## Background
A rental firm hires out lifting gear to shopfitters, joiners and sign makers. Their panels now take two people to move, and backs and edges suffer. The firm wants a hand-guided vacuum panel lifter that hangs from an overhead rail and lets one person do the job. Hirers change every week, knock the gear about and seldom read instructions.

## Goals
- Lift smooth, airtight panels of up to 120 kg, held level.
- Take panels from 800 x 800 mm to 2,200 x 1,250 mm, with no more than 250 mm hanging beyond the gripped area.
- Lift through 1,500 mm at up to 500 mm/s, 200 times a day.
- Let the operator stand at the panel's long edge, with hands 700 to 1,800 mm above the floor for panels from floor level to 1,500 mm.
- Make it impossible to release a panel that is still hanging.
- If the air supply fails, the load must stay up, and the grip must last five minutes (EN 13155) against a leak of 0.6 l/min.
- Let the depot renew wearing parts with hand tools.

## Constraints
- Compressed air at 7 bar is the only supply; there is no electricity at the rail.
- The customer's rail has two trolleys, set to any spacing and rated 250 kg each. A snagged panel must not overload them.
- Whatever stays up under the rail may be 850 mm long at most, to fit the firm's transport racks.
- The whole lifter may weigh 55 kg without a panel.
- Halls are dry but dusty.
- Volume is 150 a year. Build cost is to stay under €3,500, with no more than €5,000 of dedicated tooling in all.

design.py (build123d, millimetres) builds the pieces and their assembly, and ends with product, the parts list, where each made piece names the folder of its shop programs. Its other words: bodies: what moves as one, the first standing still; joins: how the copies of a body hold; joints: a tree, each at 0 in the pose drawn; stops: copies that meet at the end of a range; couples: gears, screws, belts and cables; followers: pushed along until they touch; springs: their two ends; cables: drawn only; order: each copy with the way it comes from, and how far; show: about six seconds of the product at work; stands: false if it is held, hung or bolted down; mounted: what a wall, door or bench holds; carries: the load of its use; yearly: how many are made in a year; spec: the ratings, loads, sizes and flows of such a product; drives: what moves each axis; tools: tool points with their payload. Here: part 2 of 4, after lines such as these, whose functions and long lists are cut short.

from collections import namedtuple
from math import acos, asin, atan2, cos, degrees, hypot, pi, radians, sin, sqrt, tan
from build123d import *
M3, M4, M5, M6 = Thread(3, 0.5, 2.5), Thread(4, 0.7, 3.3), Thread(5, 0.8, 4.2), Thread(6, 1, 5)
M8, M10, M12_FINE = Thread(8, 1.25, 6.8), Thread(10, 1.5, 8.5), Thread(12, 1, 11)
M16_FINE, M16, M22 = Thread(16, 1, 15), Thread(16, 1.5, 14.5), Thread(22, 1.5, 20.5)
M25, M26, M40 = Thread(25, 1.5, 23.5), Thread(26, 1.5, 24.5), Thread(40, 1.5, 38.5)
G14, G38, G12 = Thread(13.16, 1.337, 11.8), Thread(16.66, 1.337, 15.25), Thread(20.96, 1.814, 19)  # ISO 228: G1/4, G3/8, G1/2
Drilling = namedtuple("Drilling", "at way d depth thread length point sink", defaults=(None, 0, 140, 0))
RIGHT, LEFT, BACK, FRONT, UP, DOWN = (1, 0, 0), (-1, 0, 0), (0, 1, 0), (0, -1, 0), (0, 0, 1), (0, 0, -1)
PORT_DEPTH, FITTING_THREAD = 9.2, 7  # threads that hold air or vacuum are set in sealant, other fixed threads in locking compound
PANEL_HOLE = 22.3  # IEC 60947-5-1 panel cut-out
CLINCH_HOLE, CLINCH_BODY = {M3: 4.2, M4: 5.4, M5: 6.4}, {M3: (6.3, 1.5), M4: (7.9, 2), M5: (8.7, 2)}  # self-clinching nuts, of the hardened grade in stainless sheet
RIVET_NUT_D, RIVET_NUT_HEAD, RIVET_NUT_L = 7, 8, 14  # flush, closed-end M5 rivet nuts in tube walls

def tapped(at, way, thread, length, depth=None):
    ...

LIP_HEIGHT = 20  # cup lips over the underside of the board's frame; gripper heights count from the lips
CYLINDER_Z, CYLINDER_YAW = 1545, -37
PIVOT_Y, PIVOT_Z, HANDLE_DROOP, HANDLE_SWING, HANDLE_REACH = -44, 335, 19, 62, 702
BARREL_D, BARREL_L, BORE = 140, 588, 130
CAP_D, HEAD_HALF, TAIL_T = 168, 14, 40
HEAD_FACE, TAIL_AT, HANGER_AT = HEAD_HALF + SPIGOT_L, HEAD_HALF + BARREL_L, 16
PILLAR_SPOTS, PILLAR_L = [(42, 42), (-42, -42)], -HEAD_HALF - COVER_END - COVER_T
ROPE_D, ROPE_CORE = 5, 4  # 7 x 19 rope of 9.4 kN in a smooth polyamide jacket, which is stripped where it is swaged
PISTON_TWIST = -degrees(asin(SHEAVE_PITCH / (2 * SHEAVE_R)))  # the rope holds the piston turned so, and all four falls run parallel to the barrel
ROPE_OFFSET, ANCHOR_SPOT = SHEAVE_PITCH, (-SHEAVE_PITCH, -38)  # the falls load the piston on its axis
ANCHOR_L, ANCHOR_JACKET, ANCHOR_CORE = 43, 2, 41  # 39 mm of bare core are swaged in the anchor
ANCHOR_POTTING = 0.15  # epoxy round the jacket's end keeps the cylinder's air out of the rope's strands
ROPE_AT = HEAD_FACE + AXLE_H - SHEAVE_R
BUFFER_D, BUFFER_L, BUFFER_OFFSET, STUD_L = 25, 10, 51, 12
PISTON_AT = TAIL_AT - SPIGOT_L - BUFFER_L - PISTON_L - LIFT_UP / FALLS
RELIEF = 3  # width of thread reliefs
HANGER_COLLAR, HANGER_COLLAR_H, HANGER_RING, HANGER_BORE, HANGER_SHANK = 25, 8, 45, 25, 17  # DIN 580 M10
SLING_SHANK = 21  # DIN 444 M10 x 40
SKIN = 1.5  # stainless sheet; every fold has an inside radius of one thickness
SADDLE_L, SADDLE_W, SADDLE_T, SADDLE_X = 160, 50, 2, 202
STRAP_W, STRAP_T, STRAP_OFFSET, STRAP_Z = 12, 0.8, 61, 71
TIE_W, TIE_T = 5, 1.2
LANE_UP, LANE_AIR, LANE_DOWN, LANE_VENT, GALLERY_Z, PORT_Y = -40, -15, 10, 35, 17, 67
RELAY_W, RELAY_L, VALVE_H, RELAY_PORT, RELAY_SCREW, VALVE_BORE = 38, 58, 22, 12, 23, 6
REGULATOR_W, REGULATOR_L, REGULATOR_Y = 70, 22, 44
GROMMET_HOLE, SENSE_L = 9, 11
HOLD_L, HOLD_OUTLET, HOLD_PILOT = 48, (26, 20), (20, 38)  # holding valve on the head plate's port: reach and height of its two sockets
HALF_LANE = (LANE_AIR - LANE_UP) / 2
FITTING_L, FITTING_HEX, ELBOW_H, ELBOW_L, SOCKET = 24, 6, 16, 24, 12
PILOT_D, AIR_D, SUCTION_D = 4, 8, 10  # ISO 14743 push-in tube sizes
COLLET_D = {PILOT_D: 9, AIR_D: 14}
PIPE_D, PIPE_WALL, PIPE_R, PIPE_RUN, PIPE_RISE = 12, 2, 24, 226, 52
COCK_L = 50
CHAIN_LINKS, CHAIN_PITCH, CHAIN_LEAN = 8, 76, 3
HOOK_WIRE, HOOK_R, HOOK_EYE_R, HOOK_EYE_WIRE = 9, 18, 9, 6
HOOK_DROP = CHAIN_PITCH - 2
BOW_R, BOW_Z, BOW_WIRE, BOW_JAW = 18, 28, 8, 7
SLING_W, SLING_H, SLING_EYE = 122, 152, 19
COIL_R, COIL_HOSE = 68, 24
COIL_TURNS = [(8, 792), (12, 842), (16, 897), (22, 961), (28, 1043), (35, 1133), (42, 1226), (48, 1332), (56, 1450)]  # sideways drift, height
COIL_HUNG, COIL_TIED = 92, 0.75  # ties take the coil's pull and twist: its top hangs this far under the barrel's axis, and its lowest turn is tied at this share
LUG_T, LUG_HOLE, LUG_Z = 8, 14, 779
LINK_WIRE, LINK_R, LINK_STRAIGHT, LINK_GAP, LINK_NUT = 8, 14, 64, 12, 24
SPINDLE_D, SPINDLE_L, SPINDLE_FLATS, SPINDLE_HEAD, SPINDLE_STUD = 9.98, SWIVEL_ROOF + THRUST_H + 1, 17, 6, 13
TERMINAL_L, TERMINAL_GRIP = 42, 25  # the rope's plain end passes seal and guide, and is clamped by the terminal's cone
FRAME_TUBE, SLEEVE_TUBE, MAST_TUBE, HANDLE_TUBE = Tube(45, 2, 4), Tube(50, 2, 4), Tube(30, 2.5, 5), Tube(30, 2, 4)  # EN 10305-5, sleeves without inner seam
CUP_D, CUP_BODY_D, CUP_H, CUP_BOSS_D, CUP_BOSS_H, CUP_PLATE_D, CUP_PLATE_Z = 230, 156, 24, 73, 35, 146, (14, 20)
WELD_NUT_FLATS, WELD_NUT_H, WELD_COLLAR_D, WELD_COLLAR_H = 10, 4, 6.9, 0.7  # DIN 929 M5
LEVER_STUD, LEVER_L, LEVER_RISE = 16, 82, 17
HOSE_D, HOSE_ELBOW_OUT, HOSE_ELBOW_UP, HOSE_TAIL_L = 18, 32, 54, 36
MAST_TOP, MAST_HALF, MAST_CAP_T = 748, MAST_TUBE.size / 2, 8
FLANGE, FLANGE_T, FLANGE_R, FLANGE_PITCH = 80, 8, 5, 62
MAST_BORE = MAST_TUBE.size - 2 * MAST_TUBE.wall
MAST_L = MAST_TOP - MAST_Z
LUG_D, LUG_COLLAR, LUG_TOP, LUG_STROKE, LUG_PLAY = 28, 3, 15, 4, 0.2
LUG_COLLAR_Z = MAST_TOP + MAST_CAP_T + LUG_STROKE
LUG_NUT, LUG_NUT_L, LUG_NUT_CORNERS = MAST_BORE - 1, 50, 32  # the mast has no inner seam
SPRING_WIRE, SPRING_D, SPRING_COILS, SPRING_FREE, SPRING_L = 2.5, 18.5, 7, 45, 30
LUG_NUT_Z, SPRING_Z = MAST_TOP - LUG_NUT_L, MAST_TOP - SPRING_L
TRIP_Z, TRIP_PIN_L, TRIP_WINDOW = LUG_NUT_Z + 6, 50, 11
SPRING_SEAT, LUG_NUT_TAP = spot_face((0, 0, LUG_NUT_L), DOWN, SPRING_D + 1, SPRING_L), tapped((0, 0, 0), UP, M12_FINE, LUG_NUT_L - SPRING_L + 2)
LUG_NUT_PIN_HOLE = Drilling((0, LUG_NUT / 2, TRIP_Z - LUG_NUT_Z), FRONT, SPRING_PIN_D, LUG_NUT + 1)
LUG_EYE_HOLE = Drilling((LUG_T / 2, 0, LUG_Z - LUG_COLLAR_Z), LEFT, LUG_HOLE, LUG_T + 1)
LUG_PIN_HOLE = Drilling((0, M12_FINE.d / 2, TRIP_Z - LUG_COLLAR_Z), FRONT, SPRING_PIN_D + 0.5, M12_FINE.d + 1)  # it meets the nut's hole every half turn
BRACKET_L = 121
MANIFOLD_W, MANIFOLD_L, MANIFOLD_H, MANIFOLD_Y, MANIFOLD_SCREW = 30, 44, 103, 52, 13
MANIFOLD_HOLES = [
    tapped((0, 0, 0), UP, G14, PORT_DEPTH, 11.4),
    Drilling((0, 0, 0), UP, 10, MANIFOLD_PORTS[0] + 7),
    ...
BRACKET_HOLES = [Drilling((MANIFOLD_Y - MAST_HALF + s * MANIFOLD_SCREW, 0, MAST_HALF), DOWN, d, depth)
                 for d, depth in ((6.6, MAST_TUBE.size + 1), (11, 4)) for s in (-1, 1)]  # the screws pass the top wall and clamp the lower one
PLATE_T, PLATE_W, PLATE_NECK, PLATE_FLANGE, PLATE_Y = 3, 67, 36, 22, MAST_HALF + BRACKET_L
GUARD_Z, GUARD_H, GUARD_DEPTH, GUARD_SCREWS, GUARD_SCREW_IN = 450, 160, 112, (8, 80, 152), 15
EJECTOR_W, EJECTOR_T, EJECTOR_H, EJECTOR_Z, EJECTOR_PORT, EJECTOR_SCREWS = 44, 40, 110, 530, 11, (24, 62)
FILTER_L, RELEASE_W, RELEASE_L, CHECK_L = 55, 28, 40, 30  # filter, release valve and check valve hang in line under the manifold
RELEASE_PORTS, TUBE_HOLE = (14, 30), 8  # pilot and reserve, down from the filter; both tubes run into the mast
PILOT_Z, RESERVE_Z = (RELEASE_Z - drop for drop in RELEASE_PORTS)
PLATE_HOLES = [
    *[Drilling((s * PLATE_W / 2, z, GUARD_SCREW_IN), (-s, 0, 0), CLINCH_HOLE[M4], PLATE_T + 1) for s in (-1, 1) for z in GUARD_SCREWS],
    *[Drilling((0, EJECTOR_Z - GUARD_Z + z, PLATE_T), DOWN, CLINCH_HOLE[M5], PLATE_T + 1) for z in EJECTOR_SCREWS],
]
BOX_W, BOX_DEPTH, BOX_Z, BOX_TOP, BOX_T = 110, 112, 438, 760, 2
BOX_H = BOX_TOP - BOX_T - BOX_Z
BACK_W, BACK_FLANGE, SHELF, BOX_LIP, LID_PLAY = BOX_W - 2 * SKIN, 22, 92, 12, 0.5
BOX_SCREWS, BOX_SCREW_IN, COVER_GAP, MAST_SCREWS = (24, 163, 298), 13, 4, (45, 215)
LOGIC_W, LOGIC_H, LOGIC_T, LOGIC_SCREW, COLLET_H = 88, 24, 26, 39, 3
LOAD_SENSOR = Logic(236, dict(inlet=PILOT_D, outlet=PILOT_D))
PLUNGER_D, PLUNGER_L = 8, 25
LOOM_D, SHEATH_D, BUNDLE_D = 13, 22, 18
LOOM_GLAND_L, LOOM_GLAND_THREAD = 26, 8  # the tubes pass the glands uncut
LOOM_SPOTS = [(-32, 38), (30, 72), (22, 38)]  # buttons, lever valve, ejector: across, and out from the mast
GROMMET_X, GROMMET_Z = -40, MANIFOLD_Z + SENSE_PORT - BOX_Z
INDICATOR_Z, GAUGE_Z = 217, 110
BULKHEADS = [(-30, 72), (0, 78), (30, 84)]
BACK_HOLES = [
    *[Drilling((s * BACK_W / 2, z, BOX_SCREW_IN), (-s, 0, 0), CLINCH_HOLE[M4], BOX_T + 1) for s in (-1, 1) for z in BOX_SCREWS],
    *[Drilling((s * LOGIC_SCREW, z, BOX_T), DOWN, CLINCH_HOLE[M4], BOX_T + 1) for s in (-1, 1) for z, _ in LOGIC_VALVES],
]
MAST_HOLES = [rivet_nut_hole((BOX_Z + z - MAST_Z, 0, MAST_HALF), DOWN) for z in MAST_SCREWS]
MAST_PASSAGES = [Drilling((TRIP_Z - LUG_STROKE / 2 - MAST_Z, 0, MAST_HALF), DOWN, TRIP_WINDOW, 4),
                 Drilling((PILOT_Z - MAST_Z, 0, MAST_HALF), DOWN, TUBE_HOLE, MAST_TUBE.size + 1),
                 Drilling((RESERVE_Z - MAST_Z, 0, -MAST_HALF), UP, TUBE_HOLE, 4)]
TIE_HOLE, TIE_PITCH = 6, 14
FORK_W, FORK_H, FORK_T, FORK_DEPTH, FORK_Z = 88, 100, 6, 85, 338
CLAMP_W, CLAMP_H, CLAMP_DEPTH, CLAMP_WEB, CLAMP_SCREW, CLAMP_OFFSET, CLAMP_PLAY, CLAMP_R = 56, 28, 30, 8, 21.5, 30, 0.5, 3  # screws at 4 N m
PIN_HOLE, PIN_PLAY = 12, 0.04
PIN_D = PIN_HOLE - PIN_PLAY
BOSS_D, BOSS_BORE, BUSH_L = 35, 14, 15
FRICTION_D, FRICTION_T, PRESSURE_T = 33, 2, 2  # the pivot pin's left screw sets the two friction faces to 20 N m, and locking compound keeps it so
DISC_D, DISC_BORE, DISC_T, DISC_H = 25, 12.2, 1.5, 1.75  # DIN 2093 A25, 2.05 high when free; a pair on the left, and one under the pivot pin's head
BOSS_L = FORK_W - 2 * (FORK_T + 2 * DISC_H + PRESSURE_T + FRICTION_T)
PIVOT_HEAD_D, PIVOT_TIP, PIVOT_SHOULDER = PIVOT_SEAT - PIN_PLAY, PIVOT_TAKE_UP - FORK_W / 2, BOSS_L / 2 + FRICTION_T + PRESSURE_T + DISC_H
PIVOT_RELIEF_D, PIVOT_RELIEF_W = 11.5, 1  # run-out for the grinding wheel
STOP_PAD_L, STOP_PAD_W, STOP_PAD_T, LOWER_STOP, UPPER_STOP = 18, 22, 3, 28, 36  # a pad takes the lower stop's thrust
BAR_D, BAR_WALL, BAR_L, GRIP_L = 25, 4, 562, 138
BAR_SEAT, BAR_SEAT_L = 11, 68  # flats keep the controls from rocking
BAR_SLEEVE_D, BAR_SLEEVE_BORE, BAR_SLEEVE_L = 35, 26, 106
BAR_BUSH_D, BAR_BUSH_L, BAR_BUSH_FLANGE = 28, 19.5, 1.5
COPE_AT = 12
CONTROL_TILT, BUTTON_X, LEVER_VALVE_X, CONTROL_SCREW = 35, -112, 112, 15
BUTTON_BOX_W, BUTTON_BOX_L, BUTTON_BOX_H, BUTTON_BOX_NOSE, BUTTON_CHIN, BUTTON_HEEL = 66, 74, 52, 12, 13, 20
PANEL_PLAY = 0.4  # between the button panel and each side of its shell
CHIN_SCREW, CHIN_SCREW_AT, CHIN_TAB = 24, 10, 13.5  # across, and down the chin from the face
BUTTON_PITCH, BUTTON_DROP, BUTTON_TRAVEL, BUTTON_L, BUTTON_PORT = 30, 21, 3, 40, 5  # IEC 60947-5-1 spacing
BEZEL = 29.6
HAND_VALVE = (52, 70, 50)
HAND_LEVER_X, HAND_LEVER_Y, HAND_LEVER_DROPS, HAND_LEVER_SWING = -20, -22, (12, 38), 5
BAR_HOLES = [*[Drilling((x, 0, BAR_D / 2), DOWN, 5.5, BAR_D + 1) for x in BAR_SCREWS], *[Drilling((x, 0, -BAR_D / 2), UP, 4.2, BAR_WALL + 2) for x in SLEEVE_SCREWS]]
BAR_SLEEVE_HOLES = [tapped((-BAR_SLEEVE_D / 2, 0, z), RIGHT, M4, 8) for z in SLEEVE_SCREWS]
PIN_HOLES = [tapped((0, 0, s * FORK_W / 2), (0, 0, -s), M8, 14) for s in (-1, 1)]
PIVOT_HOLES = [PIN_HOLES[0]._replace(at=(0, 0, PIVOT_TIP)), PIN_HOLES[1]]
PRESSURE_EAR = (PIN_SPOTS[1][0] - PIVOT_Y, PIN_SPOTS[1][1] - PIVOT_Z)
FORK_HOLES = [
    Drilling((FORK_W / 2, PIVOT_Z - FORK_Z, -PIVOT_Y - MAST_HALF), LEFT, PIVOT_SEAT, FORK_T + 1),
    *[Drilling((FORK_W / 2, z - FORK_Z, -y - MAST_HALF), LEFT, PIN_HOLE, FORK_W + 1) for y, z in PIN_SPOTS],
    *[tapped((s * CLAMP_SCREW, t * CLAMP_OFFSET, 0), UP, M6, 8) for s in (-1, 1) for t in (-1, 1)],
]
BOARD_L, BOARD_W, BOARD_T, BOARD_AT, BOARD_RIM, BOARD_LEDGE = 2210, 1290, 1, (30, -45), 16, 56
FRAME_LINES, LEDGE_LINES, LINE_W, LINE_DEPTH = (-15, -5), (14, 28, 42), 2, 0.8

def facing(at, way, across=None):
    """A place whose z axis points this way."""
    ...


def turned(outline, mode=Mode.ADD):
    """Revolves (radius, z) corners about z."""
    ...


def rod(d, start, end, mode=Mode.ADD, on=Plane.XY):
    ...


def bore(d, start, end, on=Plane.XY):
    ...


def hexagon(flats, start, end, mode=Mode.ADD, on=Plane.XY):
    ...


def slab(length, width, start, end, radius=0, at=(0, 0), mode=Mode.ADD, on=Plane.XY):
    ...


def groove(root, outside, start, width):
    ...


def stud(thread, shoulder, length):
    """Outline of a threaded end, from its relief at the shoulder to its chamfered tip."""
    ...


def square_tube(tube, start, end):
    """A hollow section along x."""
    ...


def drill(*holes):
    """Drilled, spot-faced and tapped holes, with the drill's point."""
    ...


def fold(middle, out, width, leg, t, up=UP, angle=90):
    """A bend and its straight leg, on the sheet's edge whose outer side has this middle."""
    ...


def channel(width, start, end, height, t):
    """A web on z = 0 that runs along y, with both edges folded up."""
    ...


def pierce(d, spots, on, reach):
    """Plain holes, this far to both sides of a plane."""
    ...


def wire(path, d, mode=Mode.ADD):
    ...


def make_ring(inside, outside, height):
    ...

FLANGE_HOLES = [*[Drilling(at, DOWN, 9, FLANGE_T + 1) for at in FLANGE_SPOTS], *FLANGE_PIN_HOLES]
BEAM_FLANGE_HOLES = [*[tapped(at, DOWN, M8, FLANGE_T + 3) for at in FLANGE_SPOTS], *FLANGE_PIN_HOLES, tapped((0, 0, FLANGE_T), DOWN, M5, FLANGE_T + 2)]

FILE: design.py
def make_beam_flange():
    with BuildPart() as flange:
        slab(FLANGE, FLANGE, 0, FLANGE_T, FLANGE_R)
        drill(*BEAM_FLANGE_HOLES)
    return flange.part


def make_mast_flange():
    with BuildPart() as flange:
        slab(FLANGE, FLANGE, 0, FLANGE_T, FLANGE_R)
        slab(MAST_BORE, MAST_BORE, 0, FLANGE_T, MAST_TUBE.radius - MAST_TUBE.wall, mode=Mode.SUBTRACT)
        drill(*FLANGE_HOLES)
    return flange.part


def make_mast():
    with BuildPart() as mast:
        square_tube(MAST_TUBE, 0, MAST_L)
        drill(*MAST_HOLES, *MAST_PASSAGES)
    return mast.part


MAST_CAP_HOLE = Drilling((0, 0, MAST_CAP_T), DOWN, M12_FINE.d + LUG_PLAY, MAST_CAP_T + 1)


def make_mast_cap():
    with BuildPart() as cap:
        slab(MAST_TUBE.size, MAST_TUBE.size - 2, 0, MAST_CAP_T, MAST_TUBE.radius)
        drill(MAST_CAP_HOLE)
    return cap.part


LUG_END, LUG_FOOT, LUG_THREAD_AT = LUG_Z + LUG_TOP - LUG_COLLAR_Z, LUG_NUT_Z - LUG_COLLAR_Z, SPRING_Z + 2 * RELIEF - LUG_COLLAR_Z
LUG_OUTSIDE = [*stud(M12_FINE, LUG_THREAD_AT, LUG_FOOT - LUG_THREAD_AT)[::-1], (M12_FINE.d / 2, LUG_THREAD_AT), (M12_FINE.d / 2, 0),
               (LUG_D / 2, 0), (LUG_D / 2, LUG_END - 6), (LUG_D / 2 - 6, LUG_END)]


def make_lifting_lug():
    """The collar's underside is at the origin."""
    with BuildPart() as lug:
        turned([(0, LUG_FOOT), *LUG_OUTSIDE, (0, LUG_END)])
        for s in (-1, 1):
            slab(LUG_D, LUG_D, LUG_COLLAR, LUG_END, at=(s * (LUG_T + LUG_D) / 2, 0), mode=Mode.SUBTRACT)
        drill(LUG_EYE_HOLE, LUG_PIN_HOLE)
    return lug.part


LUG_NUT_OUTSIDE = [(LUG_NUT_CORNERS / 2 - 1, 0), (LUG_NUT_CORNERS / 2, 1), (LUG_NUT_CORNERS / 2, LUG_NUT_L - 1), (LUG_NUT_CORNERS / 2 - 1, LUG_NUT_L)]


def make_lug_nut():
    with BuildPart() as nut:
        slab(LUG_NUT, LUG_NUT, 0, LUG_NUT_L)
        turned([(0, 0), *LUG_NUT_OUTSIDE, (0, LUG_NUT_L)], Mode.INTERSECT)
        drill(SPRING_SEAT, LUG_NUT_TAP, LUG_NUT_PIN_HOLE)
    return nut.part


def make_lug_spring():
    return make_ring(SPRING_D - 2 * SPRING_WIRE, SPRING_D, SPRING_L)


def make_top_bracket():
    with BuildPart() as bracket:
        square_tube(MAST_TUBE, 0, BRACKET_L)
        drill(*BRACKET_HOLES)
    return bracket.part


def make_ejector_plate():
    with BuildPart() as plate:
        channel(PLATE_W, 0, GUARD_H, PLATE_FLANGE, PLATE_T)
        with BuildSketch():
            RectangleRounded(PLATE_NECK, MAST_TOP + 3 - GUARD_Z, 3, align=(Align.CENTER, Align.MIN))
        extrude(amount=PLATE_T)
        drill(*PLATE_HOLES)
    return plate.part


def make_ejector_cover():
    """One side and half of the front."""
    with BuildPart() as cover:
        slab(GUARD_DEPTH - 2 * SKIN, GUARD_H, 0, SKIN, at=(GUARD_DEPTH / 2 - SKIN, 0))
        fold((GUARD_DEPTH - 2 * SKIN, 0, 0), RIGHT, GUARD_H, PLATE_W / 2 - SKIN - 0.5, SKIN)
        notch = 2 * (PILOT_Z + TUBE_HOLE - GUARD_Z) - GUARD_H  # for the release valve's tubes
        slab(2 * SKIN, notch, PLATE_W / 2 + SKIN - TUBE_HOLE / 2 - 1, PLATE_W, at=(GUARD_DEPTH - SKIN, 0), mode=Mode.SUBTRACT)
        pierce(4.5, [(GUARD_SCREW_IN - PLATE_T, z - GUARD_H / 2) for z in GUARD_SCREWS], Plane.XY, SKIN)
    return cover.part


def make_vacuum_manifold():
    with BuildPart() as manifold:
        slab(MANIFOLD_W, MANIFOLD_L, 0, MANIFOLD_H)
        drill(*MANIFOLD_HOLES)
    return manifold.part


def make_box_back():
    with BuildPart() as back:
        channel(BACK_W, 2 * BOX_T, BOX_H, BACK_FLANGE, BOX_T)
        fold((0, 2 * BOX_T, 0), FRONT, BACK_W - 4 * BOX_T, SHELF - 2 * BOX_T, BOX_T)
        pierce(5.5, [(0, z) for z in MAST_SCREWS], Plane.XY, BOX_T)
        pierce(GROMMET_HOLE, [(GROMMET_X, GROMMET_Z)], Plane.XY, BOX_T)
        pierce(2 * TUBE_HOLE, [(0, PILOT_Z - BOX_Z)], Plane.XY, BOX_T)  # the mast's holes keep the tube off this edge
        pierce(TRIP_WINDOW, [(0, TRIP_Z - LUG_STROKE / 2 - BOX_Z)], Plane.XY, BOX_T)
        pierce(M25.d + 0.5, LOOM_SPOTS, Plane.XZ, BOX_T)
        drill(*BACK_HOLES)
    return back.part


def on_coil(turn, share):
    """A point of the right-handed coil, about the rope, and its way downward there."""
    (x0, z0), (x1, z1), a = COIL_TURNS[turn], COIL_TURNS[turn + 1], 2 * pi * share
    return (Vector(x0 + (x1 - x0) * share + COIL_R * cos(a), COIL_R * sin(a), z0 + (z1 - z0) * share),
            Vector(COIL_R * sin(a), -COIL_R * cos(a), (z0 - z1) / (2 * pi)))


TIED_AT, TIED_WAY = (v.rotate(Axis.Z, CYLINDER_YAW) for v in on_coil(0, COIL_TIED))
TIED_ACROSS = TIED_WAY.cross(Vector(UP)).normalized()
TIE_SPOTS = [(at.X, -at.Y - MAST_HALF) for at in (TIED_AT + TIED_ACROSS * s * TIE_PITCH / 2 for s in (-1, 1))]


def make_box_lid():
    width, depth = BOX_W + 2 * (LID_PLAY + BOX_T), BOX_DEPTH + LID_PLAY - BOX_T
    with BuildPart() as lid:
        channel(width, 0, depth, BOX_LIP, BOX_T)
        fold((0, depth, 0), BACK, width - 4 * BOX_T, BOX_LIP - 2 * BOX_T, BOX_T)
        pierce(M16_FINE.d + 0.5, BULKHEADS, Plane.XY, BOX_T)
        pierce(TIE_HOLE, TIE_SPOTS, Plane.XY, BOX_T)
    return lid.part


def make_box_cover():
    with BuildPart() as cover:
        channel(BOX_W, 0, BOX_H - BOX_T, BOX_DEPTH - COVER_GAP, SKIN)
        pierce(PANEL_HOLE, [(0, INDICATOR_Z)], Plane.XY, SKIN)
        pierce(M40.d + 0.5, [(0, GAUGE_Z)], Plane.XY, SKIN)
        pierce(4.5, [(z, BOX_DEPTH - BOX_SCREW_IN) for z in BOX_SCREWS], Plane.YZ, BOX_W)
    return cover.part


# ================================================================ handle
def make_hinge_fork():
    nose = FORK_DEPTH - FORK_H / 2
    with BuildPart() as fork:
        channel(FORK_W, -FORK_H / 2, FORK_H / 2, nose, FORK_T)
        with BuildSketch(Plane.YZ.offset(-FORK_W / 2), Plane.YZ.offset(FORK_W / 2 - FORK_T)):
            with BuildLine():
                CenterArc((0, nose), FORK_H / 2, 0, 180)
                Line((-FORK_H / 2, nose), (FORK_H / 2, nose))
            make_face()
        extrude(amount=FORK_T)
        drill(*FORK_HOLES)
    return fork.part


CLAMP_HOLES = [Drilling((s * CLAMP_SCREW, 0, CLAMP_DEPTH), DOWN, 6.6, CLAMP_DEPTH + 1) for s in (-1, 1)]


def make_clamp_block():
    with BuildPart() as block:
        slab(CLAMP_W, CLAMP_H, 0, CLAMP_DEPTH, CLAMP_R)
        slab(MAST_TUBE.size + CLAMP_PLAY, CLAMP_H, CLAMP_WEB, CLAMP_DEPTH, mode=Mode.SUBTRACT)
        drill(*CLAMP_HOLES)
    return block.part


PIN_OUTSIDE = [(PIN_D / 2 - 0.5, -FORK_W / 2), (PIN_D / 2, 0.5 - FORK_W / 2), (PIN_D / 2, FORK_W / 2 - 0.5), (PIN_D / 2 - 0.5, FORK_W / 2)]


def make_cross_pin():
    with BuildPart() as pin:
        turned([(0, -FORK_W / 2), *PIN_OUTSIDE, (0, FORK_W / 2)])
        drill(*PIN_HOLES)
    return pin.part


PIVOT_OUTSIDE = [(PIN_D / 2 - 0.5, PIVOT_TIP), (PIN_D / 2, PIVOT_TIP + 0.5), (PIN_D / 2, PIVOT_SHOULDER), (PIVOT_HEAD_D / 2 - 0.5, PIVOT_SHOULDER),
                 (PIVOT_HEAD_D / 2, PIVOT_SHOULDER + 0.5), (PIVOT_HEAD_D / 2, FORK_W / 2 - 0.5), (PIVOT_HEAD_D / 2 - 0.5, FORK_W / 2)]
PIVOT_RELIEF = (PIVOT_RELIEF_D, PIN_D, PIVOT_SHOULDER - PIVOT_RELIEF_W, PIVOT_RELIEF_W)


def make_pivot_pin():
    """The screw in its tip draws its head onto the disc springs; the screw in its head takes the key that holds it meanwhile."""
    with BuildPart() as pin:
        turned([(0, PIVOT_TIP), *PIVOT_OUTSIDE, (0, FORK_W / 2)])
        groove(*PIVOT_RELIEF)
        drill(*PIVOT_HOLES)
    return pin.part


BOSS_OUTSIDE = [(BOSS_D / 2 - 0.5, -BOSS_L / 2), (BOSS_D / 2, 0.5 - BOSS_L / 2), (BOSS_D / 2, BOSS_L / 2 - 0.5), (BOSS_D / 2 - 0.5, BOSS_L / 2)]
BOSS_INSIDE = [(BOSS_BORE / 2 + 0.5, -BOSS_L / 2), (BOSS_BORE / 2, 0.5 - BOSS_L / 2), (BOSS_BORE / 2, BOSS_L / 2 - 0.5), (BOSS_BORE / 2 + 0.5, BOSS_L / 2)]


def make_pivot_boss():
    with BuildPart() as boss:
        turned(BOSS_OUTSIDE + BOSS_INSIDE[::-1])
    return boss.part


def make_pressure_plate():
    """Its ear sits on the lower stop pin, so that it cannot turn."""
    ear = Vector(PRESSURE_EAR)
    with BuildPart() as plate:
        with BuildSketch():
            Circle(FRICTION_D / 2)
            SlotCenterPoint(ear / 2, ear, PIN_HOLE + 8)
        extrude(amount=PRESSURE_T)
        pierce(PIN_HOLE + 0.2, [(0, 0), ear], Plane.XY, PRESSURE_T)
    return plate.part


def make_stop_pad():
    with BuildPart() as pad:
        slab(STOP_PAD_W, STOP_PAD_L, 0, STOP_PAD_T, 2)
    return pad.part


COPES = [(0, BOSS_D), (HANDLE_REACH, BAR_SLEEVE_D)]


def make_handle_arm():
    with BuildPart() as arm:
        square_tube(HANDLE_TUBE, COPE_AT, HANDLE_REACH - COPE_AT)
        for x, d in COPES:
            pierce(d, [(x, 0)], Plane.XY, HANDLE_TUBE.size)
    return arm.part


BUSH_SEATS = [[(r, s * (BAR_SLEEVE_L / 2 - z)) for r, z in ((BAR_BUSH_D / 2 + 0.5, 0), (BAR_BUSH_D / 2, 0.5), (BAR_BUSH_D / 2, BAR_BUSH_L + 1))] for s in (-1, 1)]


def make_bar_sleeve():
    with BuildPart() as sleeve:
        rod(BAR_SLEEVE_D, -BAR_SLEEVE_L / 2, BAR_SLEEVE_L / 2)
        bore(BAR_SLEEVE_BORE, -BAR_SLEEVE_L / 2, BAR_SLEEVE_L / 2)
        for seat in BUSH_SEATS:
            turned([(0, seat[0][1]), *seat, (0, seat[-1][1])], Mode.SUBTRACT)
        drill(*BAR_SLEEVE_HOLES)
    return sleeve.part


def make_handlebar():
    with BuildPart() as bar:
        with BuildSketch(Plane.YZ):
            Circle(BAR_D / 2)
            Circle(BAR_D / 2 - BAR_WALL, mode=Mode.SUBTRACT)
        extrude(amount=BAR_L / 2, both=True)
        for x in (BUTTON_X, LEVER_VALVE_X):
            slab(BAR_SEAT_L, BAR_D, -BAR_D, -BAR_SEAT, at=(x, 0), mode=Mode.SUBTRACT)
        drill(*BAR_HOLES)
    return bar.part


BUTTON_FACE = BUTTON_BOX_H - BUTTON_CHIN
CHIN_SETBACK, CHIN_STEP = 2 * SKIN * tan(radians(22.5)), CHIN_SCREW_AT * sin(radians(45))


def make_button_panel():
    """Face on z = 0, y down from the handlebar; the roof and the chin fold back."""
    width, chin_at = BUTTON_BOX_W - 2 * (SKIN + PANEL_PLAY), BUTTON_FACE - CHIN_SETBACK
    with BuildPart() as panel:
        slab(width, chin_at - 2 * SKIN, 0, SKIN, at=(0, chin_at / 2 + SKIN))
        fold((0, 2 * SKIN, 0), FRONT, width, BUTTON_BOX_L - 2 * SKIN, SKIN)
        fold((0, chin_at, 0), BACK, width, BUTTON_CHIN + SKIN, SKIN, angle=45)
        pierce(PANEL_HOLE, [(s * BUTTON_PITCH / 2, BUTTON_DROP) for s in (-1, 1)], Plane.XY, SKIN)
        pierce(CLINCH_HOLE[M5], [(s * CONTROL_SCREW, BUTTON_BOX_NOSE) for s in (-1, 1)], Plane.XZ, SKIN)
        pierce(3.4, [(s * CHIN_SCREW, 0) for s in (-1, 1)], Plane((0, BUTTON_FACE + CHIN_STEP, CHIN_STEP), RIGHT, (0, 1, -1)), 2 * SKIN)
    return panel.part


CHIN = Plane((0, CHIN_STEP, BUTTON_CHIN - CHIN_STEP), RIGHT, (0, -1, -1))  # the chin's outer face, as the shell sees it


def make_button_shell():
    """Floor on z = 0, y back from the face; both sides fold up, and a tab behind the panel's chin."""
    front, back = BUTTON_CHIN + SKIN / sin(radians(45)) + CHIN_SETBACK, BUTTON_BOX_L - BUTTON_HEEL
    with BuildPart() as shell:
        channel(BUTTON_BOX_W, front, back, BUTTON_BOX_H, SKIN)
        with BuildSketch(Plane.YZ.offset(-BUTTON_BOX_W / 2), Plane.YZ.offset(BUTTON_BOX_W / 2 - SKIN)):
            Polygon((BUTTON_CHIN - 2 * SKIN, 2 * SKIN), (back + 2 * SKIN, 2 * SKIN), (BUTTON_BOX_L, BUTTON_HEEL),
                    (BUTTON_BOX_L, BUTTON_BOX_H), (0, BUTTON_BOX_H), (0, BUTTON_CHIN), align=None)
        extrude(amount=SKIN)
        fold((0, front, 0), FRONT, BUTTON_BOX_W - 4 * SKIN, CHIN_TAB, SKIN, angle=45)
        pierce(CLINCH_HOLE[M3], [(s * CHIN_SCREW, 0) for s in (-1, 1)], CHIN, 3 * SKIN)
    return shell.part


# ================================================================ bought: fasteners, bearings and seals
CAP_HEADS = {4: (7, 3), 5: (8.5, 4), 6: (10, 5), 8: (13, 6)}  # ISO 4762: head, key
BUTTON_HEADS = {3: (5.7, 1.65, 2), 4: (7.6, 2.2, 2.5), 5: (9.5, 2.75, 3), 6: (10.5, 3.3, 4), 8: (14, 4.4, 5)}  # ISO 7380: head, height, key


def make_cap_screw(d, length):
    head, key = CAP_HEADS[d]
    with BuildPart() as screw:
        turned([(0, -length), (d / 2, -length), (d / 2, 0), (head / 2, 0), (head / 2, 0.9 * d), (head / 2 - 0.1 * d, d), (0, d)])
        hexagon(key, d / 2, d, Mode.SUBTRACT)
    return screw.part


def make_button_screw(d, length):
    head, height, key = BUTTON_HEADS[d]
    with BuildPart() as screw:
        rod(head, 0, height)
        fillet(screw.edges().sort_by(Axis.Z)[-1], 0.85 * height)
        rod(d, -length, 0)
        hexagon(key, 0.4 * height, height, Mode.SUBTRACT)
    return screw.part


def make_set_screw(d, length):
    with BuildPart() as screw:
        rod(d, -length, 0)
        hexagon(d / 2, -0.4 * length, 0, Mode.SUBTRACT)
    return screw.part


def make_nut(d, flats, height):
    with BuildPart() as nut:
        hexagon(flats, 0, height)
        bore(d, 0, height)
    return nut.part


def make_weld_nut():
    with BuildPart() as nut:
        hexagon(WELD_NUT_FLATS, 0, WELD_NUT_H)
        rod(WELD_COLLAR_D, -WELD_COLLAR_H, 0)
        bore(M5.d, -WELD_COLLAR_H, WELD_NUT_H)
    return nut.part


def make_panel_nut():
    """Slotted for a tube key."""
    with BuildPart() as nut:
        add(make_ring(M22.d, 28, 5))
        with BuildSketch(Plane.XY.offset(5)):
            with PolarLocations(0, 2, angular_range=180):
                Rectangle(30, 3)
        extrude(amount=-2, mode=Mode.SUBTRACT)
    return nut.part


def make_rivet_nut(wall):
    """As set: its shank is upset behind the wall."""
    r, head = RIVET_NUT_D / 2, RIVET_NUT_HEAD / 2
    with BuildPart() as nut:
        turned([(0, 0), (head, 0), (r, r - head), (r, -wall), (r + 1.2, -wall), (r + 1.2, -wall - 1.2), (r, -wall - 1.2), (r, -RIVET_NUT_L), (0, -RIVET_NUT_L)])
        bore(M5.d, 1 - RIVET_NUT_L, 0)
        bore(M5.d + 0.6, -5, 0)
    return nut.part


def make_clinch_nut(thread):
    d, shank, (body, height) = thread.d, CLINCH_HOLE[thread], CLINCH_BODY[thread]
    with BuildPart() as nut:
        turned([(d / 2, -0.9), (shank / 2, -0.9), (shank / 2, 0), (body / 2, 0), (body / 2, height), (d / 2, height)])
    return nut.part


def make_pillar():
    with BuildPart() as pillar:
        hexagon(8, 0, PILLAR_L)
        rod(M5.d, -8, 0)
        bore(M5.d, PILLAR_L - 12, PILLAR_L)
    return pillar.part


def make_race(inside, outside, height):
    with BuildPart() as race:
        add(make_ring(inside, outside, height))
        chamfer(race.edges().filter_by(GeomType.CIRCLE), 0.3)
    return race.part


def make_split_ring(inside, outside, height, gap=2):
    with BuildPart() as ring:
        add(make_ring(inside, outside, height))
        slab(outside / 2, gap, 0, height, at=(outside / 2, 0), mode=Mode.SUBTRACT)
    return ring.part


def make_o_ring(inside, cord):
    with BuildPart() as ring:
        Torus((inside + cord) / 2, cord / 2)
    return ring.part


def make_lip_seal(inside, outside, height, spread):
    """A U-cup that opens toward z = 0; its lips stand proud by the spread."""
    a, b = inside / 2, outside / 2
    lip = (b - a) / 3
    with BuildPart() as seal:
        turned([(a - spread, 0), (a + lip - spread, 0), ((a + b) / 2, 0.6 * height), (b - lip + spread, 0), (b + spread, 0), (b, height), (a, height)])
    return seal.part


def make_buffer():
    with BuildPart() as buffer:
        rod(BUFFER_D, 0, BUFFER_L)
        fillet(buffer.edges().sort_by(Axis.Z)[-1], 2)
        rod(M6.d, -STUD_L, 0)
    return buffer.part


def make_bush(inside, outside, length, flange_d, flange_t):
    with BuildPart() as bush:
        rod(outside, -length, 0)
        rod(flange_d, 0, flange_t)
        bore(inside, -length, flange_t)
    return bush.part


def make_disc_spring():
    """As fitted: its rim lies on z = 0."""
    rise = DISC_H - DISC_T
    with BuildPart() as disc:
        turned([(DISC_D / 2, 0), (DISC_D / 2, DISC_T), (DISC_BORE / 2 + 0.5, DISC_H), (DISC_BORE / 2, DISC_H), (DISC_BORE / 2, rise), (DISC_D / 2 - 0.5, 0)])
    return disc.part


def make_grommet():
    with BuildPart() as grommet:
        add(make_ring(4.4, GROMMET_HOLE + 1.6, BOX_T + 3))
        groove(GROMMET_HOLE, 13, 1.5, BOX_T)
    return grommet.part

def make_barrel_strap():
    """A worm-drive band round the barrel and through the saddle's slots, with room for a cable tie under it."""
    r, corner = BARREL_D / 2, (SADDLE_W / 2, STRAP_Z)
    leave = atan2(corner[1], corner[0]) - acos(r / hypot(*corner))
    x, y = r * cos(leave), r * sin(leave)
    tie = Vector(TIE_W / 2, -r - TIE_T)
    lift = atan2(tie.Y, tie.X) + acos(r / tie.length)
    foot = Vector(r * cos(lift), r * sin(lift))
    with BuildPart() as strap:
        with BuildSketch() as loop:
            with BuildLine():
                Polyline((x, y), corner, (-corner[0], corner[1]), (-x, y))
                Polyline(foot, tie, (-tie.X, tie.Y), (-foot.X, foot.Y))
                for s in (-1, 1):
                    ThreePointArc((s * x, y), (s * r, 0), (s * foot.X, foot.Y))
            inside = make_face()
            offset(amount=STRAP_T)
            add(inside, mode=Mode.SUBTRACT)
        extrude(loop.sketch, STRAP_W / 2, both=True)
        worm = Plane(Rot(0, 0, 55) * facing((-r - 5.3, 0, 0), FRONT, RIGHT))
        slab(10, STRAP_W + 4, -11, 11, 3, on=worm)
        hexagon(7, 11, 18, on=worm)
    return strap.part


TIES_AT, LOOM_SIDE = (215, 520), -(HANDLE_TUBE.size + LOOM_D) / 2


def tie_band(inside, head):
    """A cable tie drawn tight round this outline."""
    with BuildSketch() as loop:
        add(inside)
        offset(amount=TIE_T)
        add(inside, mode=Mode.SUBTRACT)
        with Locations(head):
            Rectangle(5, 7)
    extrude(loop.sketch, TIE_W / 2, both=True)


def make_cable_tie():
    half, far = HANDLE_TUBE.size / 2, LOOM_SIDE - LOOM_D / 2
    with BuildSketch() as outline:
        Polygon((half, -half), (half, half), (-half, half), (far, LOOM_D / 2), (far, -LOOM_D / 2), (-half, -half), align=None)
        fillet(outline.vertices(), HANDLE_TUBE.radius)
    with BuildPart() as tie:
        tie_band(outline.sketch, (far - 3, 0))
    return tie.part


def make_coil_tie(width, reach):
    """Round the coil at the origin, and round a strip of this width whose far face is this far up."""
    r, corner = COIL_HOSE / 2 + 0.7, Vector(width / 2, reach)
    leave = atan2(corner.Y, corner.X) - acos(r / corner.length)
    x, y = r * cos(leave), r * sin(leave)
    with BuildSketch() as outline:
        with BuildLine():
            Polyline((x, y), corner, (-corner.X, corner.Y), (-x, y))
            ThreePointArc((-x, y), (0, -r), (x, y))
        make_face()
    with BuildPart() as tie:
        tie_band(outline.sketch, (r + 3, -3))
    return tie.part


# ================================================================ bought: rigging
def make_rope_anchor():
    with BuildPart() as anchor:
        rod(M10.d, -12, 0)
        hexagon(17, 0, 8)
        turned([(0, 8), (4.5, 8), (4.5, ANCHOR_L - 1), (3.5, ANCHOR_L), (0, ANCHOR_L)])
        bore(ROPE_D + 2 * ANCHOR_POTTING, -12, ANCHOR_JACKET)
        bore(ROPE_CORE + 0.1, ANCHOR_JACKET, ANCHOR_CORE)
    return anchor.part


def make_rope_terminal():
    with BuildPart() as terminal:
        hexagon(12, 0, 16)
        turned([(0, 16), (6.5, 16), (6.5, TERMINAL_L - 12), (4, TERMINAL_L), (0, TERMINAL_L)])
        hexagon(13, 22, TERMINAL_L - 12)
        bore(M8.d, 0, SPINDLE_STUD + 2)
        bore(ROPE_CORE + 0.1, TERMINAL_L - TERMINAL_GRIP, TERMINAL_L)
        bore(ROPE_D + 0.1, TERMINAL_L - 2, TERMINAL_L)
    return terminal.part


def make_hanger_eye():
    with BuildPart() as eye:
        with Locations(Pos(0, 0, HANGER_RING / 2) * Rot(0, 90, 0)):
            Torus((HANGER_RING + HANGER_BORE) / 4, (HANGER_RING - HANGER_BORE) / 4)
        turned([(0, -HANGER_SHANK), (M10.d / 2, -HANGER_SHANK), (M10.d / 2, 0), (HANGER_COLLAR / 2, 0), (HANGER_COLLAR / 2, HANGER_COLLAR_H - 3),
                (HANGER_COLLAR / 4, HANGER_COLLAR_H), (0, HANGER_COLLAR_H)])
    return eye.part


def make_shackle():
    ear = BOW_JAW + BOW_WIRE / 2
    with BuildPart() as shackle:
        with BuildLine(Plane.XZ) as path:
            bow = CenterArc((0, BOW_Z), BOW_R, -20, 220)
            for end, s in ((0, -1), (1, 1)):
                Line(bow @ end, bow @ end + (bow % end) * 16 * s)
        wire(path.wire(), BOW_WIRE)
        for s in (-1, 1):
            rod(21, s * ear - BOW_WIRE / 2, s * ear + BOW_WIRE / 2, on=Plane.YZ)
        bore(M10.d, -20, 20, Plane.YZ)
    return shackle.part


def make_shackle_pin():
    with BuildPart() as pin:
        rod(M10.d, -2 * (BOW_JAW + BOW_WIRE) - 2, 0)
        rod(11, 0, 4)
        with BuildSketch(Plane.XZ):
            with Locations((0, 10)):
                Circle(8)
                Circle(2.5, mode=Mode.SUBTRACT)
        extrude(amount=2.5, both=True)
    return pin.part


def chain_hook(eye_turn):
    """A latched hook that hangs by its eye at the origin."""
    neck, centre = Vector(0, -HOOK_EYE_R - 1), Vector(0, HOOK_R - HOOK_DROP)
    start = 90 - degrees(acos(HOOK_R / (neck - centre).length))
    with BuildPart() as hook:
        with BuildLine(Plane.XZ) as path:
            bend = CenterArc((0, centre.Y), HOOK_R, start, -start - 180)
            Line((0, neck.Y), bend @ 0)
        wire(path.wire(), HOOK_WIRE)
        with Locations((-HOOK_R, 0, centre.Y)):
            Cone(HOOK_WIRE / 2 - 0.1, 1.5, 24, align=(Align.CENTER, Align.CENTER, Align.MIN))
        with Locations(Rot(0, 0, eye_turn) * Rot(90, 0, 0)):
            Torus(HOOK_EYE_R, HOOK_EYE_WIRE / 2)
        with BuildSketch(Plane.XZ) as latch:
            Polygon((0, -15), (-HOOK_R - 1, centre.Y + 8), (1 - HOOK_R, centre.Y + 7), (2, -16), align=None)
        extrude(latch.sketch, 2, both=True)
    return hook.part


def make_chain():
    link = chain_hook(90)
    with BuildPart() as chain:
        add(chain_hook(0), rotation=(0, 0, 90))
        with Locations(*[(0, 0, (k + 1) * CHAIN_PITCH) for k in range(CHAIN_LINKS)]):
            add(link)
    return chain.part


def make_sling_eye():
    with BuildPart() as eye:
        rod(M10.d, -SLING_SHANK, SLING_EYE)
        across = Plane((0, 0, SLING_EYE), z_dir=RIGHT)
        rod(20, -6, 6, on=across)
        fillet(eye.edges(Select.LAST).filter_by(lambda e: abs(e.length - 20 * pi) < 0.1), 0.8)
        bore(10, -6, 6, across)
    return eye.part


def make_safety_sling():
    with BuildPart() as sling:
        with BuildSketch(Plane.XZ, mode=Mode.PRIVATE) as oval:
            SlotOverall(SLING_H, SLING_W, rotation=90)
        wire(oval.sketch.wire(), ROPE_D)
        with BuildLine(Plane.XZ) as ferrule:
            CenterArc((0, (SLING_W - SLING_H) / 2), SLING_W / 2, -85, 50)
        wire(ferrule.wire(), 10)
    return sling.part


def make_quick_link():
    with BuildPart() as link:
        with BuildSketch(Plane.XZ, mode=Mode.PRIVATE) as oval:
            SlotCenterToCenter(LINK_STRAIGHT, 2 * LINK_R, rotation=90)
        wire(oval.sketch.wire(), LINK_WIRE)
        bore(2 * LINK_WIRE, -LINK_GAP / 2, LINK_GAP / 2, Plane((LINK_R, 0, 0)))
    return link.part


# ================================================================ bought: air and vacuum parts
def port_stub(thread=G14, length=FITTING_THREAD, flats=17, height=FITTING_HEX):
    rod(thread.d, -length, 0)
    hexagon(flats, 0, height)


def hose_clip(at, on=Plane.XY):
    """The housing and screw of a worm-drive clip, on its band."""
    worm = Plane(Location(on) * facing((HOSE_D / 2 + 4, 0, at), BACK, RIGHT))
    slab(8, 10, -6, 6, 3, on=worm)
    hexagon(7, 6, 11, on=worm)


def make_straight_fitting(tube):
    with BuildPart() as fitting:
        port_stub()
        turned([(0, 6), (8, 6), (8, FITTING_L - 4), (7, FITTING_L - 4), (7, FITTING_L - 2), (8, FITTING_L - 2), (8, FITTING_L), (0, FITTING_L)])
        bore(8, -FITTING_THREAD, FITTING_L)
        bore(tube, FITTING_L - SOCKET, FITTING_L)
    return fitting.part


def make_elbow(socket=AIR_D, thread=G14, length=FITTING_THREAD, flats=17, height=FITTING_HEX):
    """A swivel elbow whose outlet points along x."""
    rise = ELBOW_H + height - FITTING_HEX
    outlet = Plane((0, 0, rise), z_dir=RIGHT)
    with BuildPart() as elbow:
        port_stub(thread, length, flats, height)
        slab(16.5, 16.5, height, rise + 8.5, 4)
        rod(16, 0, ELBOW_L, on=outlet)
        bore(7, -length, rise)
        bore(7.5, -4, ELBOW_L, outlet)
        bore(socket, ELBOW_L - SOCKET, ELBOW_L, outlet)
    return elbow.part


def make_sense_fitting():
    with BuildPart() as fitting:
        rod(M5.d, -5, 0)
        hexagon(9, 0, SENSE_L)
        bore(2.5, -5, SENSE_L)
        bore(PILOT_D, 2, SENSE_L)
    return fitting.part


def make_hose_tail():
    with BuildPart() as tail:
        port_stub()
        rod(13, 6, HOSE_TAIL_L)
        rod(HOSE_D + 3, 12, HOSE_TAIL_L)
        hose_clip(HOSE_TAIL_L - 8)
        bore(9, -FITTING_THREAD, HOSE_TAIL_L)
    return tail.part


def make_hose_elbow():
    outlet = Plane((0, 0, HOSE_ELBOW_OUT), UP, RIGHT)
    with BuildPart() as elbow:
        port_stub()
        rod(15, 6, HOSE_ELBOW_OUT)
        slab(17, 17, HOSE_ELBOW_OUT - 9, HOSE_ELBOW_OUT + 9, 4)
        rod(14, 0, HOSE_ELBOW_UP, on=outlet)
        hexagon(17, 18, 25, on=outlet)
        rod(HOSE_D + 3, HOSE_ELBOW_UP - 22, HOSE_ELBOW_UP, on=outlet)
        hose_clip(HOSE_ELBOW_UP - 8, outlet)
        bore(8.5, -FITTING_THREAD, HOSE_ELBOW_OUT)
        bore(9, -5, HOSE_ELBOW_UP, outlet)
    return elbow.part


def make_port_plug():
    with BuildPart() as plug:
        rod(G14.d, -FITTING_THREAD, 0)
        rod(17, 0, 3)
        hexagon(6, -3, 3, Mode.SUBTRACT)
    return plug.part


def make_small_silencer(throttle):
    with BuildPart() as silencer:
        port_stub()
        turned([(0, 6), (7, 6), (6, 15), (0, 15)])
        if throttle:
            rod(4, 15, 20)
            hexagon(7, 15, 17.5)
        bore(7, -FITTING_THREAD, 12)
    return silencer.part


def make_flow_limiter():
    with BuildPart() as limiter:
        port_stub()
        turned([(0, 6), (8, 6), (8, 26), (5, 28), (5, 46), (9, 46), (9, 62), (7, 64), (0, 64)])
        hexagon(14, 30, 35)
        bore(7, -FITTING_THREAD, 22)
        pierce(4, [(0, 17)], Plane.XZ, 9)
    return limiter.part


def make_ball_valve():
    with BuildPart() as valve:
        hexagon(19, -SOCKET, 24)
        rod(16, 24, COCK_L - SOCKET)
        rod(12, 0, 16, on=Plane((0, 0, 8), z_dir=RIGHT))
        slab(12, 8, -6, 24, 3, (21, 0))
        bore(8, 0, COCK_L)
        bore(PIPE_D, -SOCKET, 0)
    return valve.part


def make_relay_valve():
    with BuildPart() as valve:
        slab(RELAY_W, RELAY_L, 0, VALVE_H, 3)
        rod(26, VALVE_H, VALVE_H + 4)
        pierce(4.5, [(0, s * RELAY_SCREW) for s in (-1, 1)], Plane.XY, VALVE_H)
        pierce(VALVE_BORE, [(-HALF_LANE, -RELAY_PORT), (-HALF_LANE, RELAY_PORT), (HALF_LANE, 0)], Plane.XY, 10)
    return valve.part


def make_regulator():
    with BuildPart() as valve:
        slab(REGULATOR_W, REGULATOR_L, 0, VALVE_H, 3)
        hexagon(13, VALVE_H, VALVE_H + 4)
        pierce(4.5, [(s * HALF_LANE, 0) for s in (-1, 1)], Plane.XY, VALVE_H)
        pierce(VALVE_BORE, [(x - LANE_AIR, 0) for x in (LANE_UP, LANE_DOWN)], Plane.XY, 10)
    return valve.part


def make_holding_valve():
    """A banjo whose two sockets point along x."""
    with BuildPart() as valve:
        port_stub()
        rod(20, FITTING_HEX, HOLD_L - 5)
        hexagon(17, HOLD_L - 5, HOLD_L)
        for (reach, z), tube in ((HOLD_OUTLET, AIR_D), (HOLD_PILOT, PILOT_D)):
            socket = Plane((0, 0, z), z_dir=RIGHT)
            rod(COLLET_D[tube], 0, reach, on=socket)
            bore(tube, reach - SOCKET, reach, socket)
        bore(7, -FITTING_THREAD, HOLD_OUTLET[1])
        bore(7, -3.5, HOLD_OUTLET[0], Plane((0, 0, HOLD_OUTLET[1]), z_dir=RIGHT))
    return valve.part


def port_places(valve):
    """Each port's place across its valve; the collets stand 1 mm apart."""
    widths = [COLLET_D[tube] + 1 for tube in valve.ports.values()]
    return {name: sum(widths[:k]) + (widths[k] - sum(widths)) / 2 for k, name in enumerate(valve.ports)}


def make_logic_valve(valve):
    """A block with its push-in ports in a row."""
    with BuildPart() as block:
        slab(LOGIC_W, LOGIC_H, 0, LOGIC_T, 3)
        for name, x in port_places(valve).items():
            tube, port = valve.ports[name], Plane((x, 0, LOGIC_T))
            rod(COLLET_D[tube], 0, COLLET_H, on=port)
            bore(tube, COLLET_H - SOCKET, COLLET_H, port)
        pierce(4.5, [(s * LOGIC_SCREW, 0) for s in (-1, 1)], Plane.XY, LOGIC_T)
    return block.part


def make_load_sensor():
    top = Plane((0, LOGIC_H / 2, LOGIC_T / 2), z_dir=BACK)
    with BuildPart() as valve:
        add(make_logic_valve(LOAD_SENSOR))
        rod(PLUNGER_D + 6, 0, 8, on=top)
        bore(PLUNGER_D + 0.1, -LOGIC_H + 4, 8, top)
    return valve.part


def make_plunger():
    """Its tip is at the origin."""
    with BuildPart() as plunger:
        rod(PLUNGER_D, -PLUNGER_L, 0)
        chamfer(plunger.edges().sort_by(Axis.Z)[-1], 1)
    return plunger.part


def make_loom_gland(loom):
    """It stands inside the box; its thread points to -z."""
    with BuildPart() as gland:
        port_stub(M25, LOOM_GLAND_THREAD, 29, 5)
        rod(M25.d, 5, 10)
        hexagon(29, 10, LOOM_GLAND_L - 6)
        turned([(0, LOOM_GLAND_L - 6), (14, LOOM_GLAND_L - 6), (11, LOOM_GLAND_L), (0, LOOM_GLAND_L)])
        bore(loom + 0.2, -LOOM_GLAND_THREAD, LOOM_GLAND_L)
    return gland.part


DIAL_DEPTH = 22


def make_indicator():
    with BuildPart() as indicator:
        rod(M22.d, -DIAL_DEPTH, 0)
        turned([(0, 0), (15, 0), (15, 7), (13, 10), (0, 10)])
        bore(3, -DIAL_DEPTH, -8)
    return indicator.part


def make_indicator_lens():
    with BuildPart() as lens:
        rod(22, 0, 7)
        fillet(lens.edges().sort_by(Axis.Z)[-1], 6)
    return lens.part


def make_gauge():
    with BuildPart() as gauge:
        rod(M40.d, -DIAL_DEPTH, 0)
        turned([(0, 0), (23, 0), (23, 4), (21, 6), (19, 6), (19, 2), (0, 2)])
        rod(2, 2, 3.5)
        with BuildSketch(Plane.XY.offset(3.5).rotated((0, 0, 130))):
            Polygon((-7, -1.3), (14, -0.4), (14, 0.4), (-7, 1.3), align=None)
            Circle(2.5)
        extrude(amount=1)
        bore(3, -DIAL_DEPTH, -8)
    return gauge.part


def make_gauge_dial():
    with BuildPart() as dial:
        add(make_ring(3, 38, 1))
        with BuildSketch(Plane.XY.offset(1)):
            with PolarLocations(15.5, 11, -45, 270, endpoint=True):
                Rectangle(4, 0.8)
        extrude(amount=-0.4, mode=Mode.SUBTRACT)
    return dial.part


def make_filter():
    with BuildPart() as unit:
        port_stub()
        turned([(0, 6), (18, 6), (18, 14), (16, 14), (16, FILTER_L - 9), (18, FILTER_L - 9), (18, FILTER_L), (0, FILTER_L)])
        bore(9, -FITTING_THREAD, FILTER_L)
        bore(G14.d, FILTER_L - PORT_DEPTH, FILTER_L)
    return unit.part


RELEASE_HOLES = [tapped((0, 0, RELEASE_L), DOWN, G14, PORT_DEPTH, PORT_DEPTH), *[tapped((0, RELEASE_W / 2, z), FRONT, M5, 6.2, 7) for z in RELEASE_PORTS]]


def make_release_valve():
    with BuildPart() as valve:
        rod(G14.d, -FITTING_THREAD, 0)
        slab(RELEASE_W, RELEASE_W, 0, RELEASE_L, 3)
        bore(9, -FITTING_THREAD, RELEASE_L)
        drill(*RELEASE_HOLES)
        rod(18, RELEASE_W / 2, RELEASE_W / 2 + 4, on=Plane((0, 0, RELEASE_L / 2), z_dir=RIGHT))  # sintered air inlet
    return valve.part


def make_check_valve():
    with BuildPart() as valve:
        rod(G14.d, -FITTING_THREAD, 0)
        hexagon(19, 0, CHECK_L)
        bore(9, -FITTING_THREAD, CHECK_L)
        bore(G14.d, CHECK_L - PORT_DEPTH, CHECK_L)
    return valve.part


EJECTOR_HOLES = [*[tapped((s * EJECTOR_PORT, 0, 0), UP, G14, PORT_DEPTH) for s in (-1, 1)], tapped((0, 0, EJECTOR_H), DOWN, G12, 13)]


def make_ejector():
    with BuildPart() as ejector:
        slab(EJECTOR_W, EJECTOR_T, 0, EJECTOR_H, 5)
        drill(*EJECTOR_HOLES)
        pierce(8, [(s * EJECTOR_PORT, 0) for s in (-1, 1)], Plane.XY, EJECTOR_H - 25)
        slab(32, 20, EJECTOR_H - 32, EJECTOR_H - 16, 4, mode=Mode.SUBTRACT)
        pierce(5.5, [(0, z) for z in EJECTOR_SCREWS], Plane.XZ, EJECTOR_T)
    return ejector.part


def make_ejector_silencer():
    with BuildPart() as silencer:
        turned([(7, -10), (G12.d / 2, -10), (G12.d / 2, 0), (19, 0), (19, 68), (16, 71), (7, 71)])
        for z in (10, 20):
            groove(36, 38, z, 3)
    return silencer.part


def make_cup_plate():
    low, high = CUP_PLATE_Z
    with BuildPart() as plate:
        turned([(G12.d / 2, low), (CUP_PLATE_D / 2, low), (CUP_PLATE_D / 2, high), (CUP_BOSS_D / 2, high), (CUP_BOSS_D / 2, CUP_BOSS_H), (G12.d / 2, CUP_BOSS_H)])
        fillet(plate.edges().group_by(Axis.Z)[-1].sort_by(SortBy.LENGTH)[-1], 3)
    return plate.part


def make_suction_cup():
    """Two lips and a ribbed support, vulcanised round the plate; drawn pressed flat."""
    (low, high), body, rim = CUP_PLATE_Z, CUP_BODY_D / 2, CUP_D / 2
    with BuildPart() as cup:
        with BuildSketch(Plane.XZ) as section:
            Polygon((14, low - 3), (body - 10, low - 3), (body, 0), (body + 3, 0), (body - 1, 6), (rim - 8, 0), (rim, 0), (rim, 1.5), (body, 11),
                    (body, CUP_H), (CUP_BOSS_D / 2, CUP_H), (CUP_BOSS_D / 2, high), (CUP_PLATE_D / 2, high), (CUP_PLATE_D / 2, low), (14, low), align=None)
            fillet([v for v in section.vertices() if abs(v.X - body) < 0.01 and v.Y > 10], 4)
        revolve(axis=Axis.Z)
        with BuildSketch():
            for r in (60, 42):
                Circle(r)
                Circle(r - 4, mode=Mode.SUBTRACT)
            with PolarLocations(0, 4, angular_range=180):
                Rectangle(CUP_BODY_D, 8, mode=Mode.SUBTRACT)
        extrude(amount=low - 3)
    return cup.part


# ================================================================ bought: hand controls
def make_clamp_lever():
    """The stud's tip is at the origin."""
    root = Plane(Pos(0, 0, LEVER_STUD + 30) * Rot(0, 90 - LEVER_RISE, 0))
    with BuildPart() as lever:
        with BuildSketch(root):
            RectangleRounded(14, 15, 4)
        with BuildSketch(root.offset(LEVER_L)):
            RectangleRounded(8, 12, 3)
        loft()
        fillet(lever.faces().sort_by(Axis.X)[-1].edges(), 2.5)
        turned([(0, 0), (4, 0), (5, 1), (5, LEVER_STUD), *[(r, LEVER_STUD + z) for r, z in [(7, 0), (7, 7), (9, 7), (10.5, 35), (8, 40), (4, 40), (4, 42), (0, 42)]]])
    return lever.part


def make_grip():
    with BuildPart() as grip:
        with BuildSketch(Plane.XZ):
            with BuildLine():
                Polyline((15, GRIP_L), (0, GRIP_L), (0, GRIP_L - 4), (BAR_D / 2 - 0.2, GRIP_L - 4), (BAR_D / 2 - 0.2, 0), (17, 0))
                Spline((17, 0), (16.5, 25), (19, 75), (19.5, 100), (18, GRIP_L - 4))
                RadiusArc((18, GRIP_L - 4), (15, GRIP_L), -5)
            make_face()
        revolve(axis=Axis.Z)
    return grip.part


def make_button_valve():
    with BuildPart() as valve:
        rod(M22.d, -BUTTON_L, 0)
        slab(BEZEL, BEZEL, 0, 6, 3)
        bore(20.2, 4 - BUTTON_TRAVEL, 6)
        bore(8.1, -14, 6)
        pierce(PILOT_D, [(s * BUTTON_PORT, 0) for s in (-1, 1)], Plane.XY.offset(-BUTTON_L), 10)
    return valve.part


def make_button():
    with BuildPart() as button:
        rod(20, 4, 10)
        fillet(button.edges().sort_by(Axis.Z)[-1], 1.5)
        rod(8, -10, 4)
    return button.part


HAND_VALVE_Y = HAND_VALVE[1] / 2 - 14
HAND_PORTS = [(-HAND_VALVE[0] / 2, 18, -13), (-HAND_VALVE[0] / 2, 42, -24), (0, HAND_VALVE_Y + HAND_VALVE[1] / 2, -13), (-HAND_VALVE[0] / 2, 22, -38)]
HAND_VALVE_HOLES = [*[tapped(at, way, G14, PORT_DEPTH) for at, way in zip(HAND_PORTS, (RIGHT, RIGHT, FRONT, RIGHT))],
                    *[tapped((s * CONTROL_SCREW, 0, 0), DOWN, M5, 12) for s in (-1, 1)]]


def make_lever_valve():
    """Its top lies under the handlebar; both levers turn on one pin."""
    width, length, height = HAND_VALVE
    with BuildPart() as valve:
        slab(width, length, -height, 0, 3, (0, HAND_VALVE_Y))
        for top, bottom in ((0, 3), (21, 29), (47, height)):
            slab(10, 16, -bottom, -top, 4, (HAND_LEVER_X, HAND_LEVER_Y + 3))
        rod(4, -height, 0, on=Plane((HAND_LEVER_X, HAND_LEVER_Y, 0)))
        pierce(8, [(0, -z) for z in HAND_LEVER_DROPS], Plane.XZ.offset(14), 8)
        drill(*HAND_VALVE_HOLES)
    return valve.part


def make_valve_lever():
    with BuildPart() as lever:
        with BuildSketch():
            Circle(5)
            Polygon((0, -5), (62, -5), (78, -2), (78, 1), (62, -2), (0, 0), align=None)
            Circle(2.04, mode=Mode.SUBTRACT)
        extrude(amount=8.8, both=True)
        rod(6, -2, 12, on=Plane((-HAND_LEVER_X, 0, 0), z_dir=BACK))
    return lever.part


# ================================================================ the work
def make_board():
    with BuildPart() as board:
        slab(BOARD_L - 2 * BOARD_RIM, BOARD_W - 2 * BOARD_RIM, -BOARD_T, 0)
    return board.part


def make_board_frame():
    with BuildPart() as frame:
        slab(BOARD_L, BOARD_W, -LIP_HEIGHT, 2)
        slab(BOARD_L - 4, BOARD_W - 4, -LIP_HEIGHT, -BOARD_T - 2, mode=Mode.SUBTRACT)
        slab(BOARD_L - 2 * BOARD_RIM, BOARD_W - 2 * BOARD_RIM, -BOARD_T, 0, mode=Mode.SUBTRACT)
        slab(BOARD_L - 3 * BOARD_RIM, BOARD_W - 3 * BOARD_RIM, -LIP_HEIGHT, 2, mode=Mode.SUBTRACT)
        slab(BOARD_L - 2 * BOARD_RIM, 2, 2, BOARD_LEDGE, at=(0, BOARD_W / 2 - 1))
        with BuildSketch(*[Plane.XY.offset(z) for z in FRAME_LINES]):
            Rectangle(BOARD_L, BOARD_W)
            Rectangle(BOARD_L - 2 * LINE_DEPTH, BOARD_W - 2 * LINE_DEPTH, mode=Mode.SUBTRACT)
        extrude(amount=LINE_W, mode=Mode.SUBTRACT)
        for z in LEDGE_LINES:
            slab(BOARD_L, 2 * LINE_DEPTH, z, z + LINE_W, at=(0, BOARD_W / 2 - 2), mode=Mode.SUBTRACT)
    return frame.part


# ================================================================ places
FLIP = Rot(180, 0, 0)
SIDES = (-1, 1)
GRIPPER = Pos(0, 0, LIP_HEIGHT)
ROPE_LINE = GRIPPER * Rot(0, 0, CYLINDER_YAW)
CYLINDER = ROPE_LINE * Pos(-ROPE_AT, -ROPE_OFFSET, CYLINDER_Z)
HEAD = CYLINDER * Location(Plane.YZ)
TAIL, PISTON = HEAD * Pos(0, 0, TAIL_AT), HEAD * Pos(0, 0, PISTON_AT) * Rot(0, 0, PISTON_TWIST)
BARREL_ENDS = [HEAD * Pos(0, 0, HEAD_HALF), TAIL * FLIP]
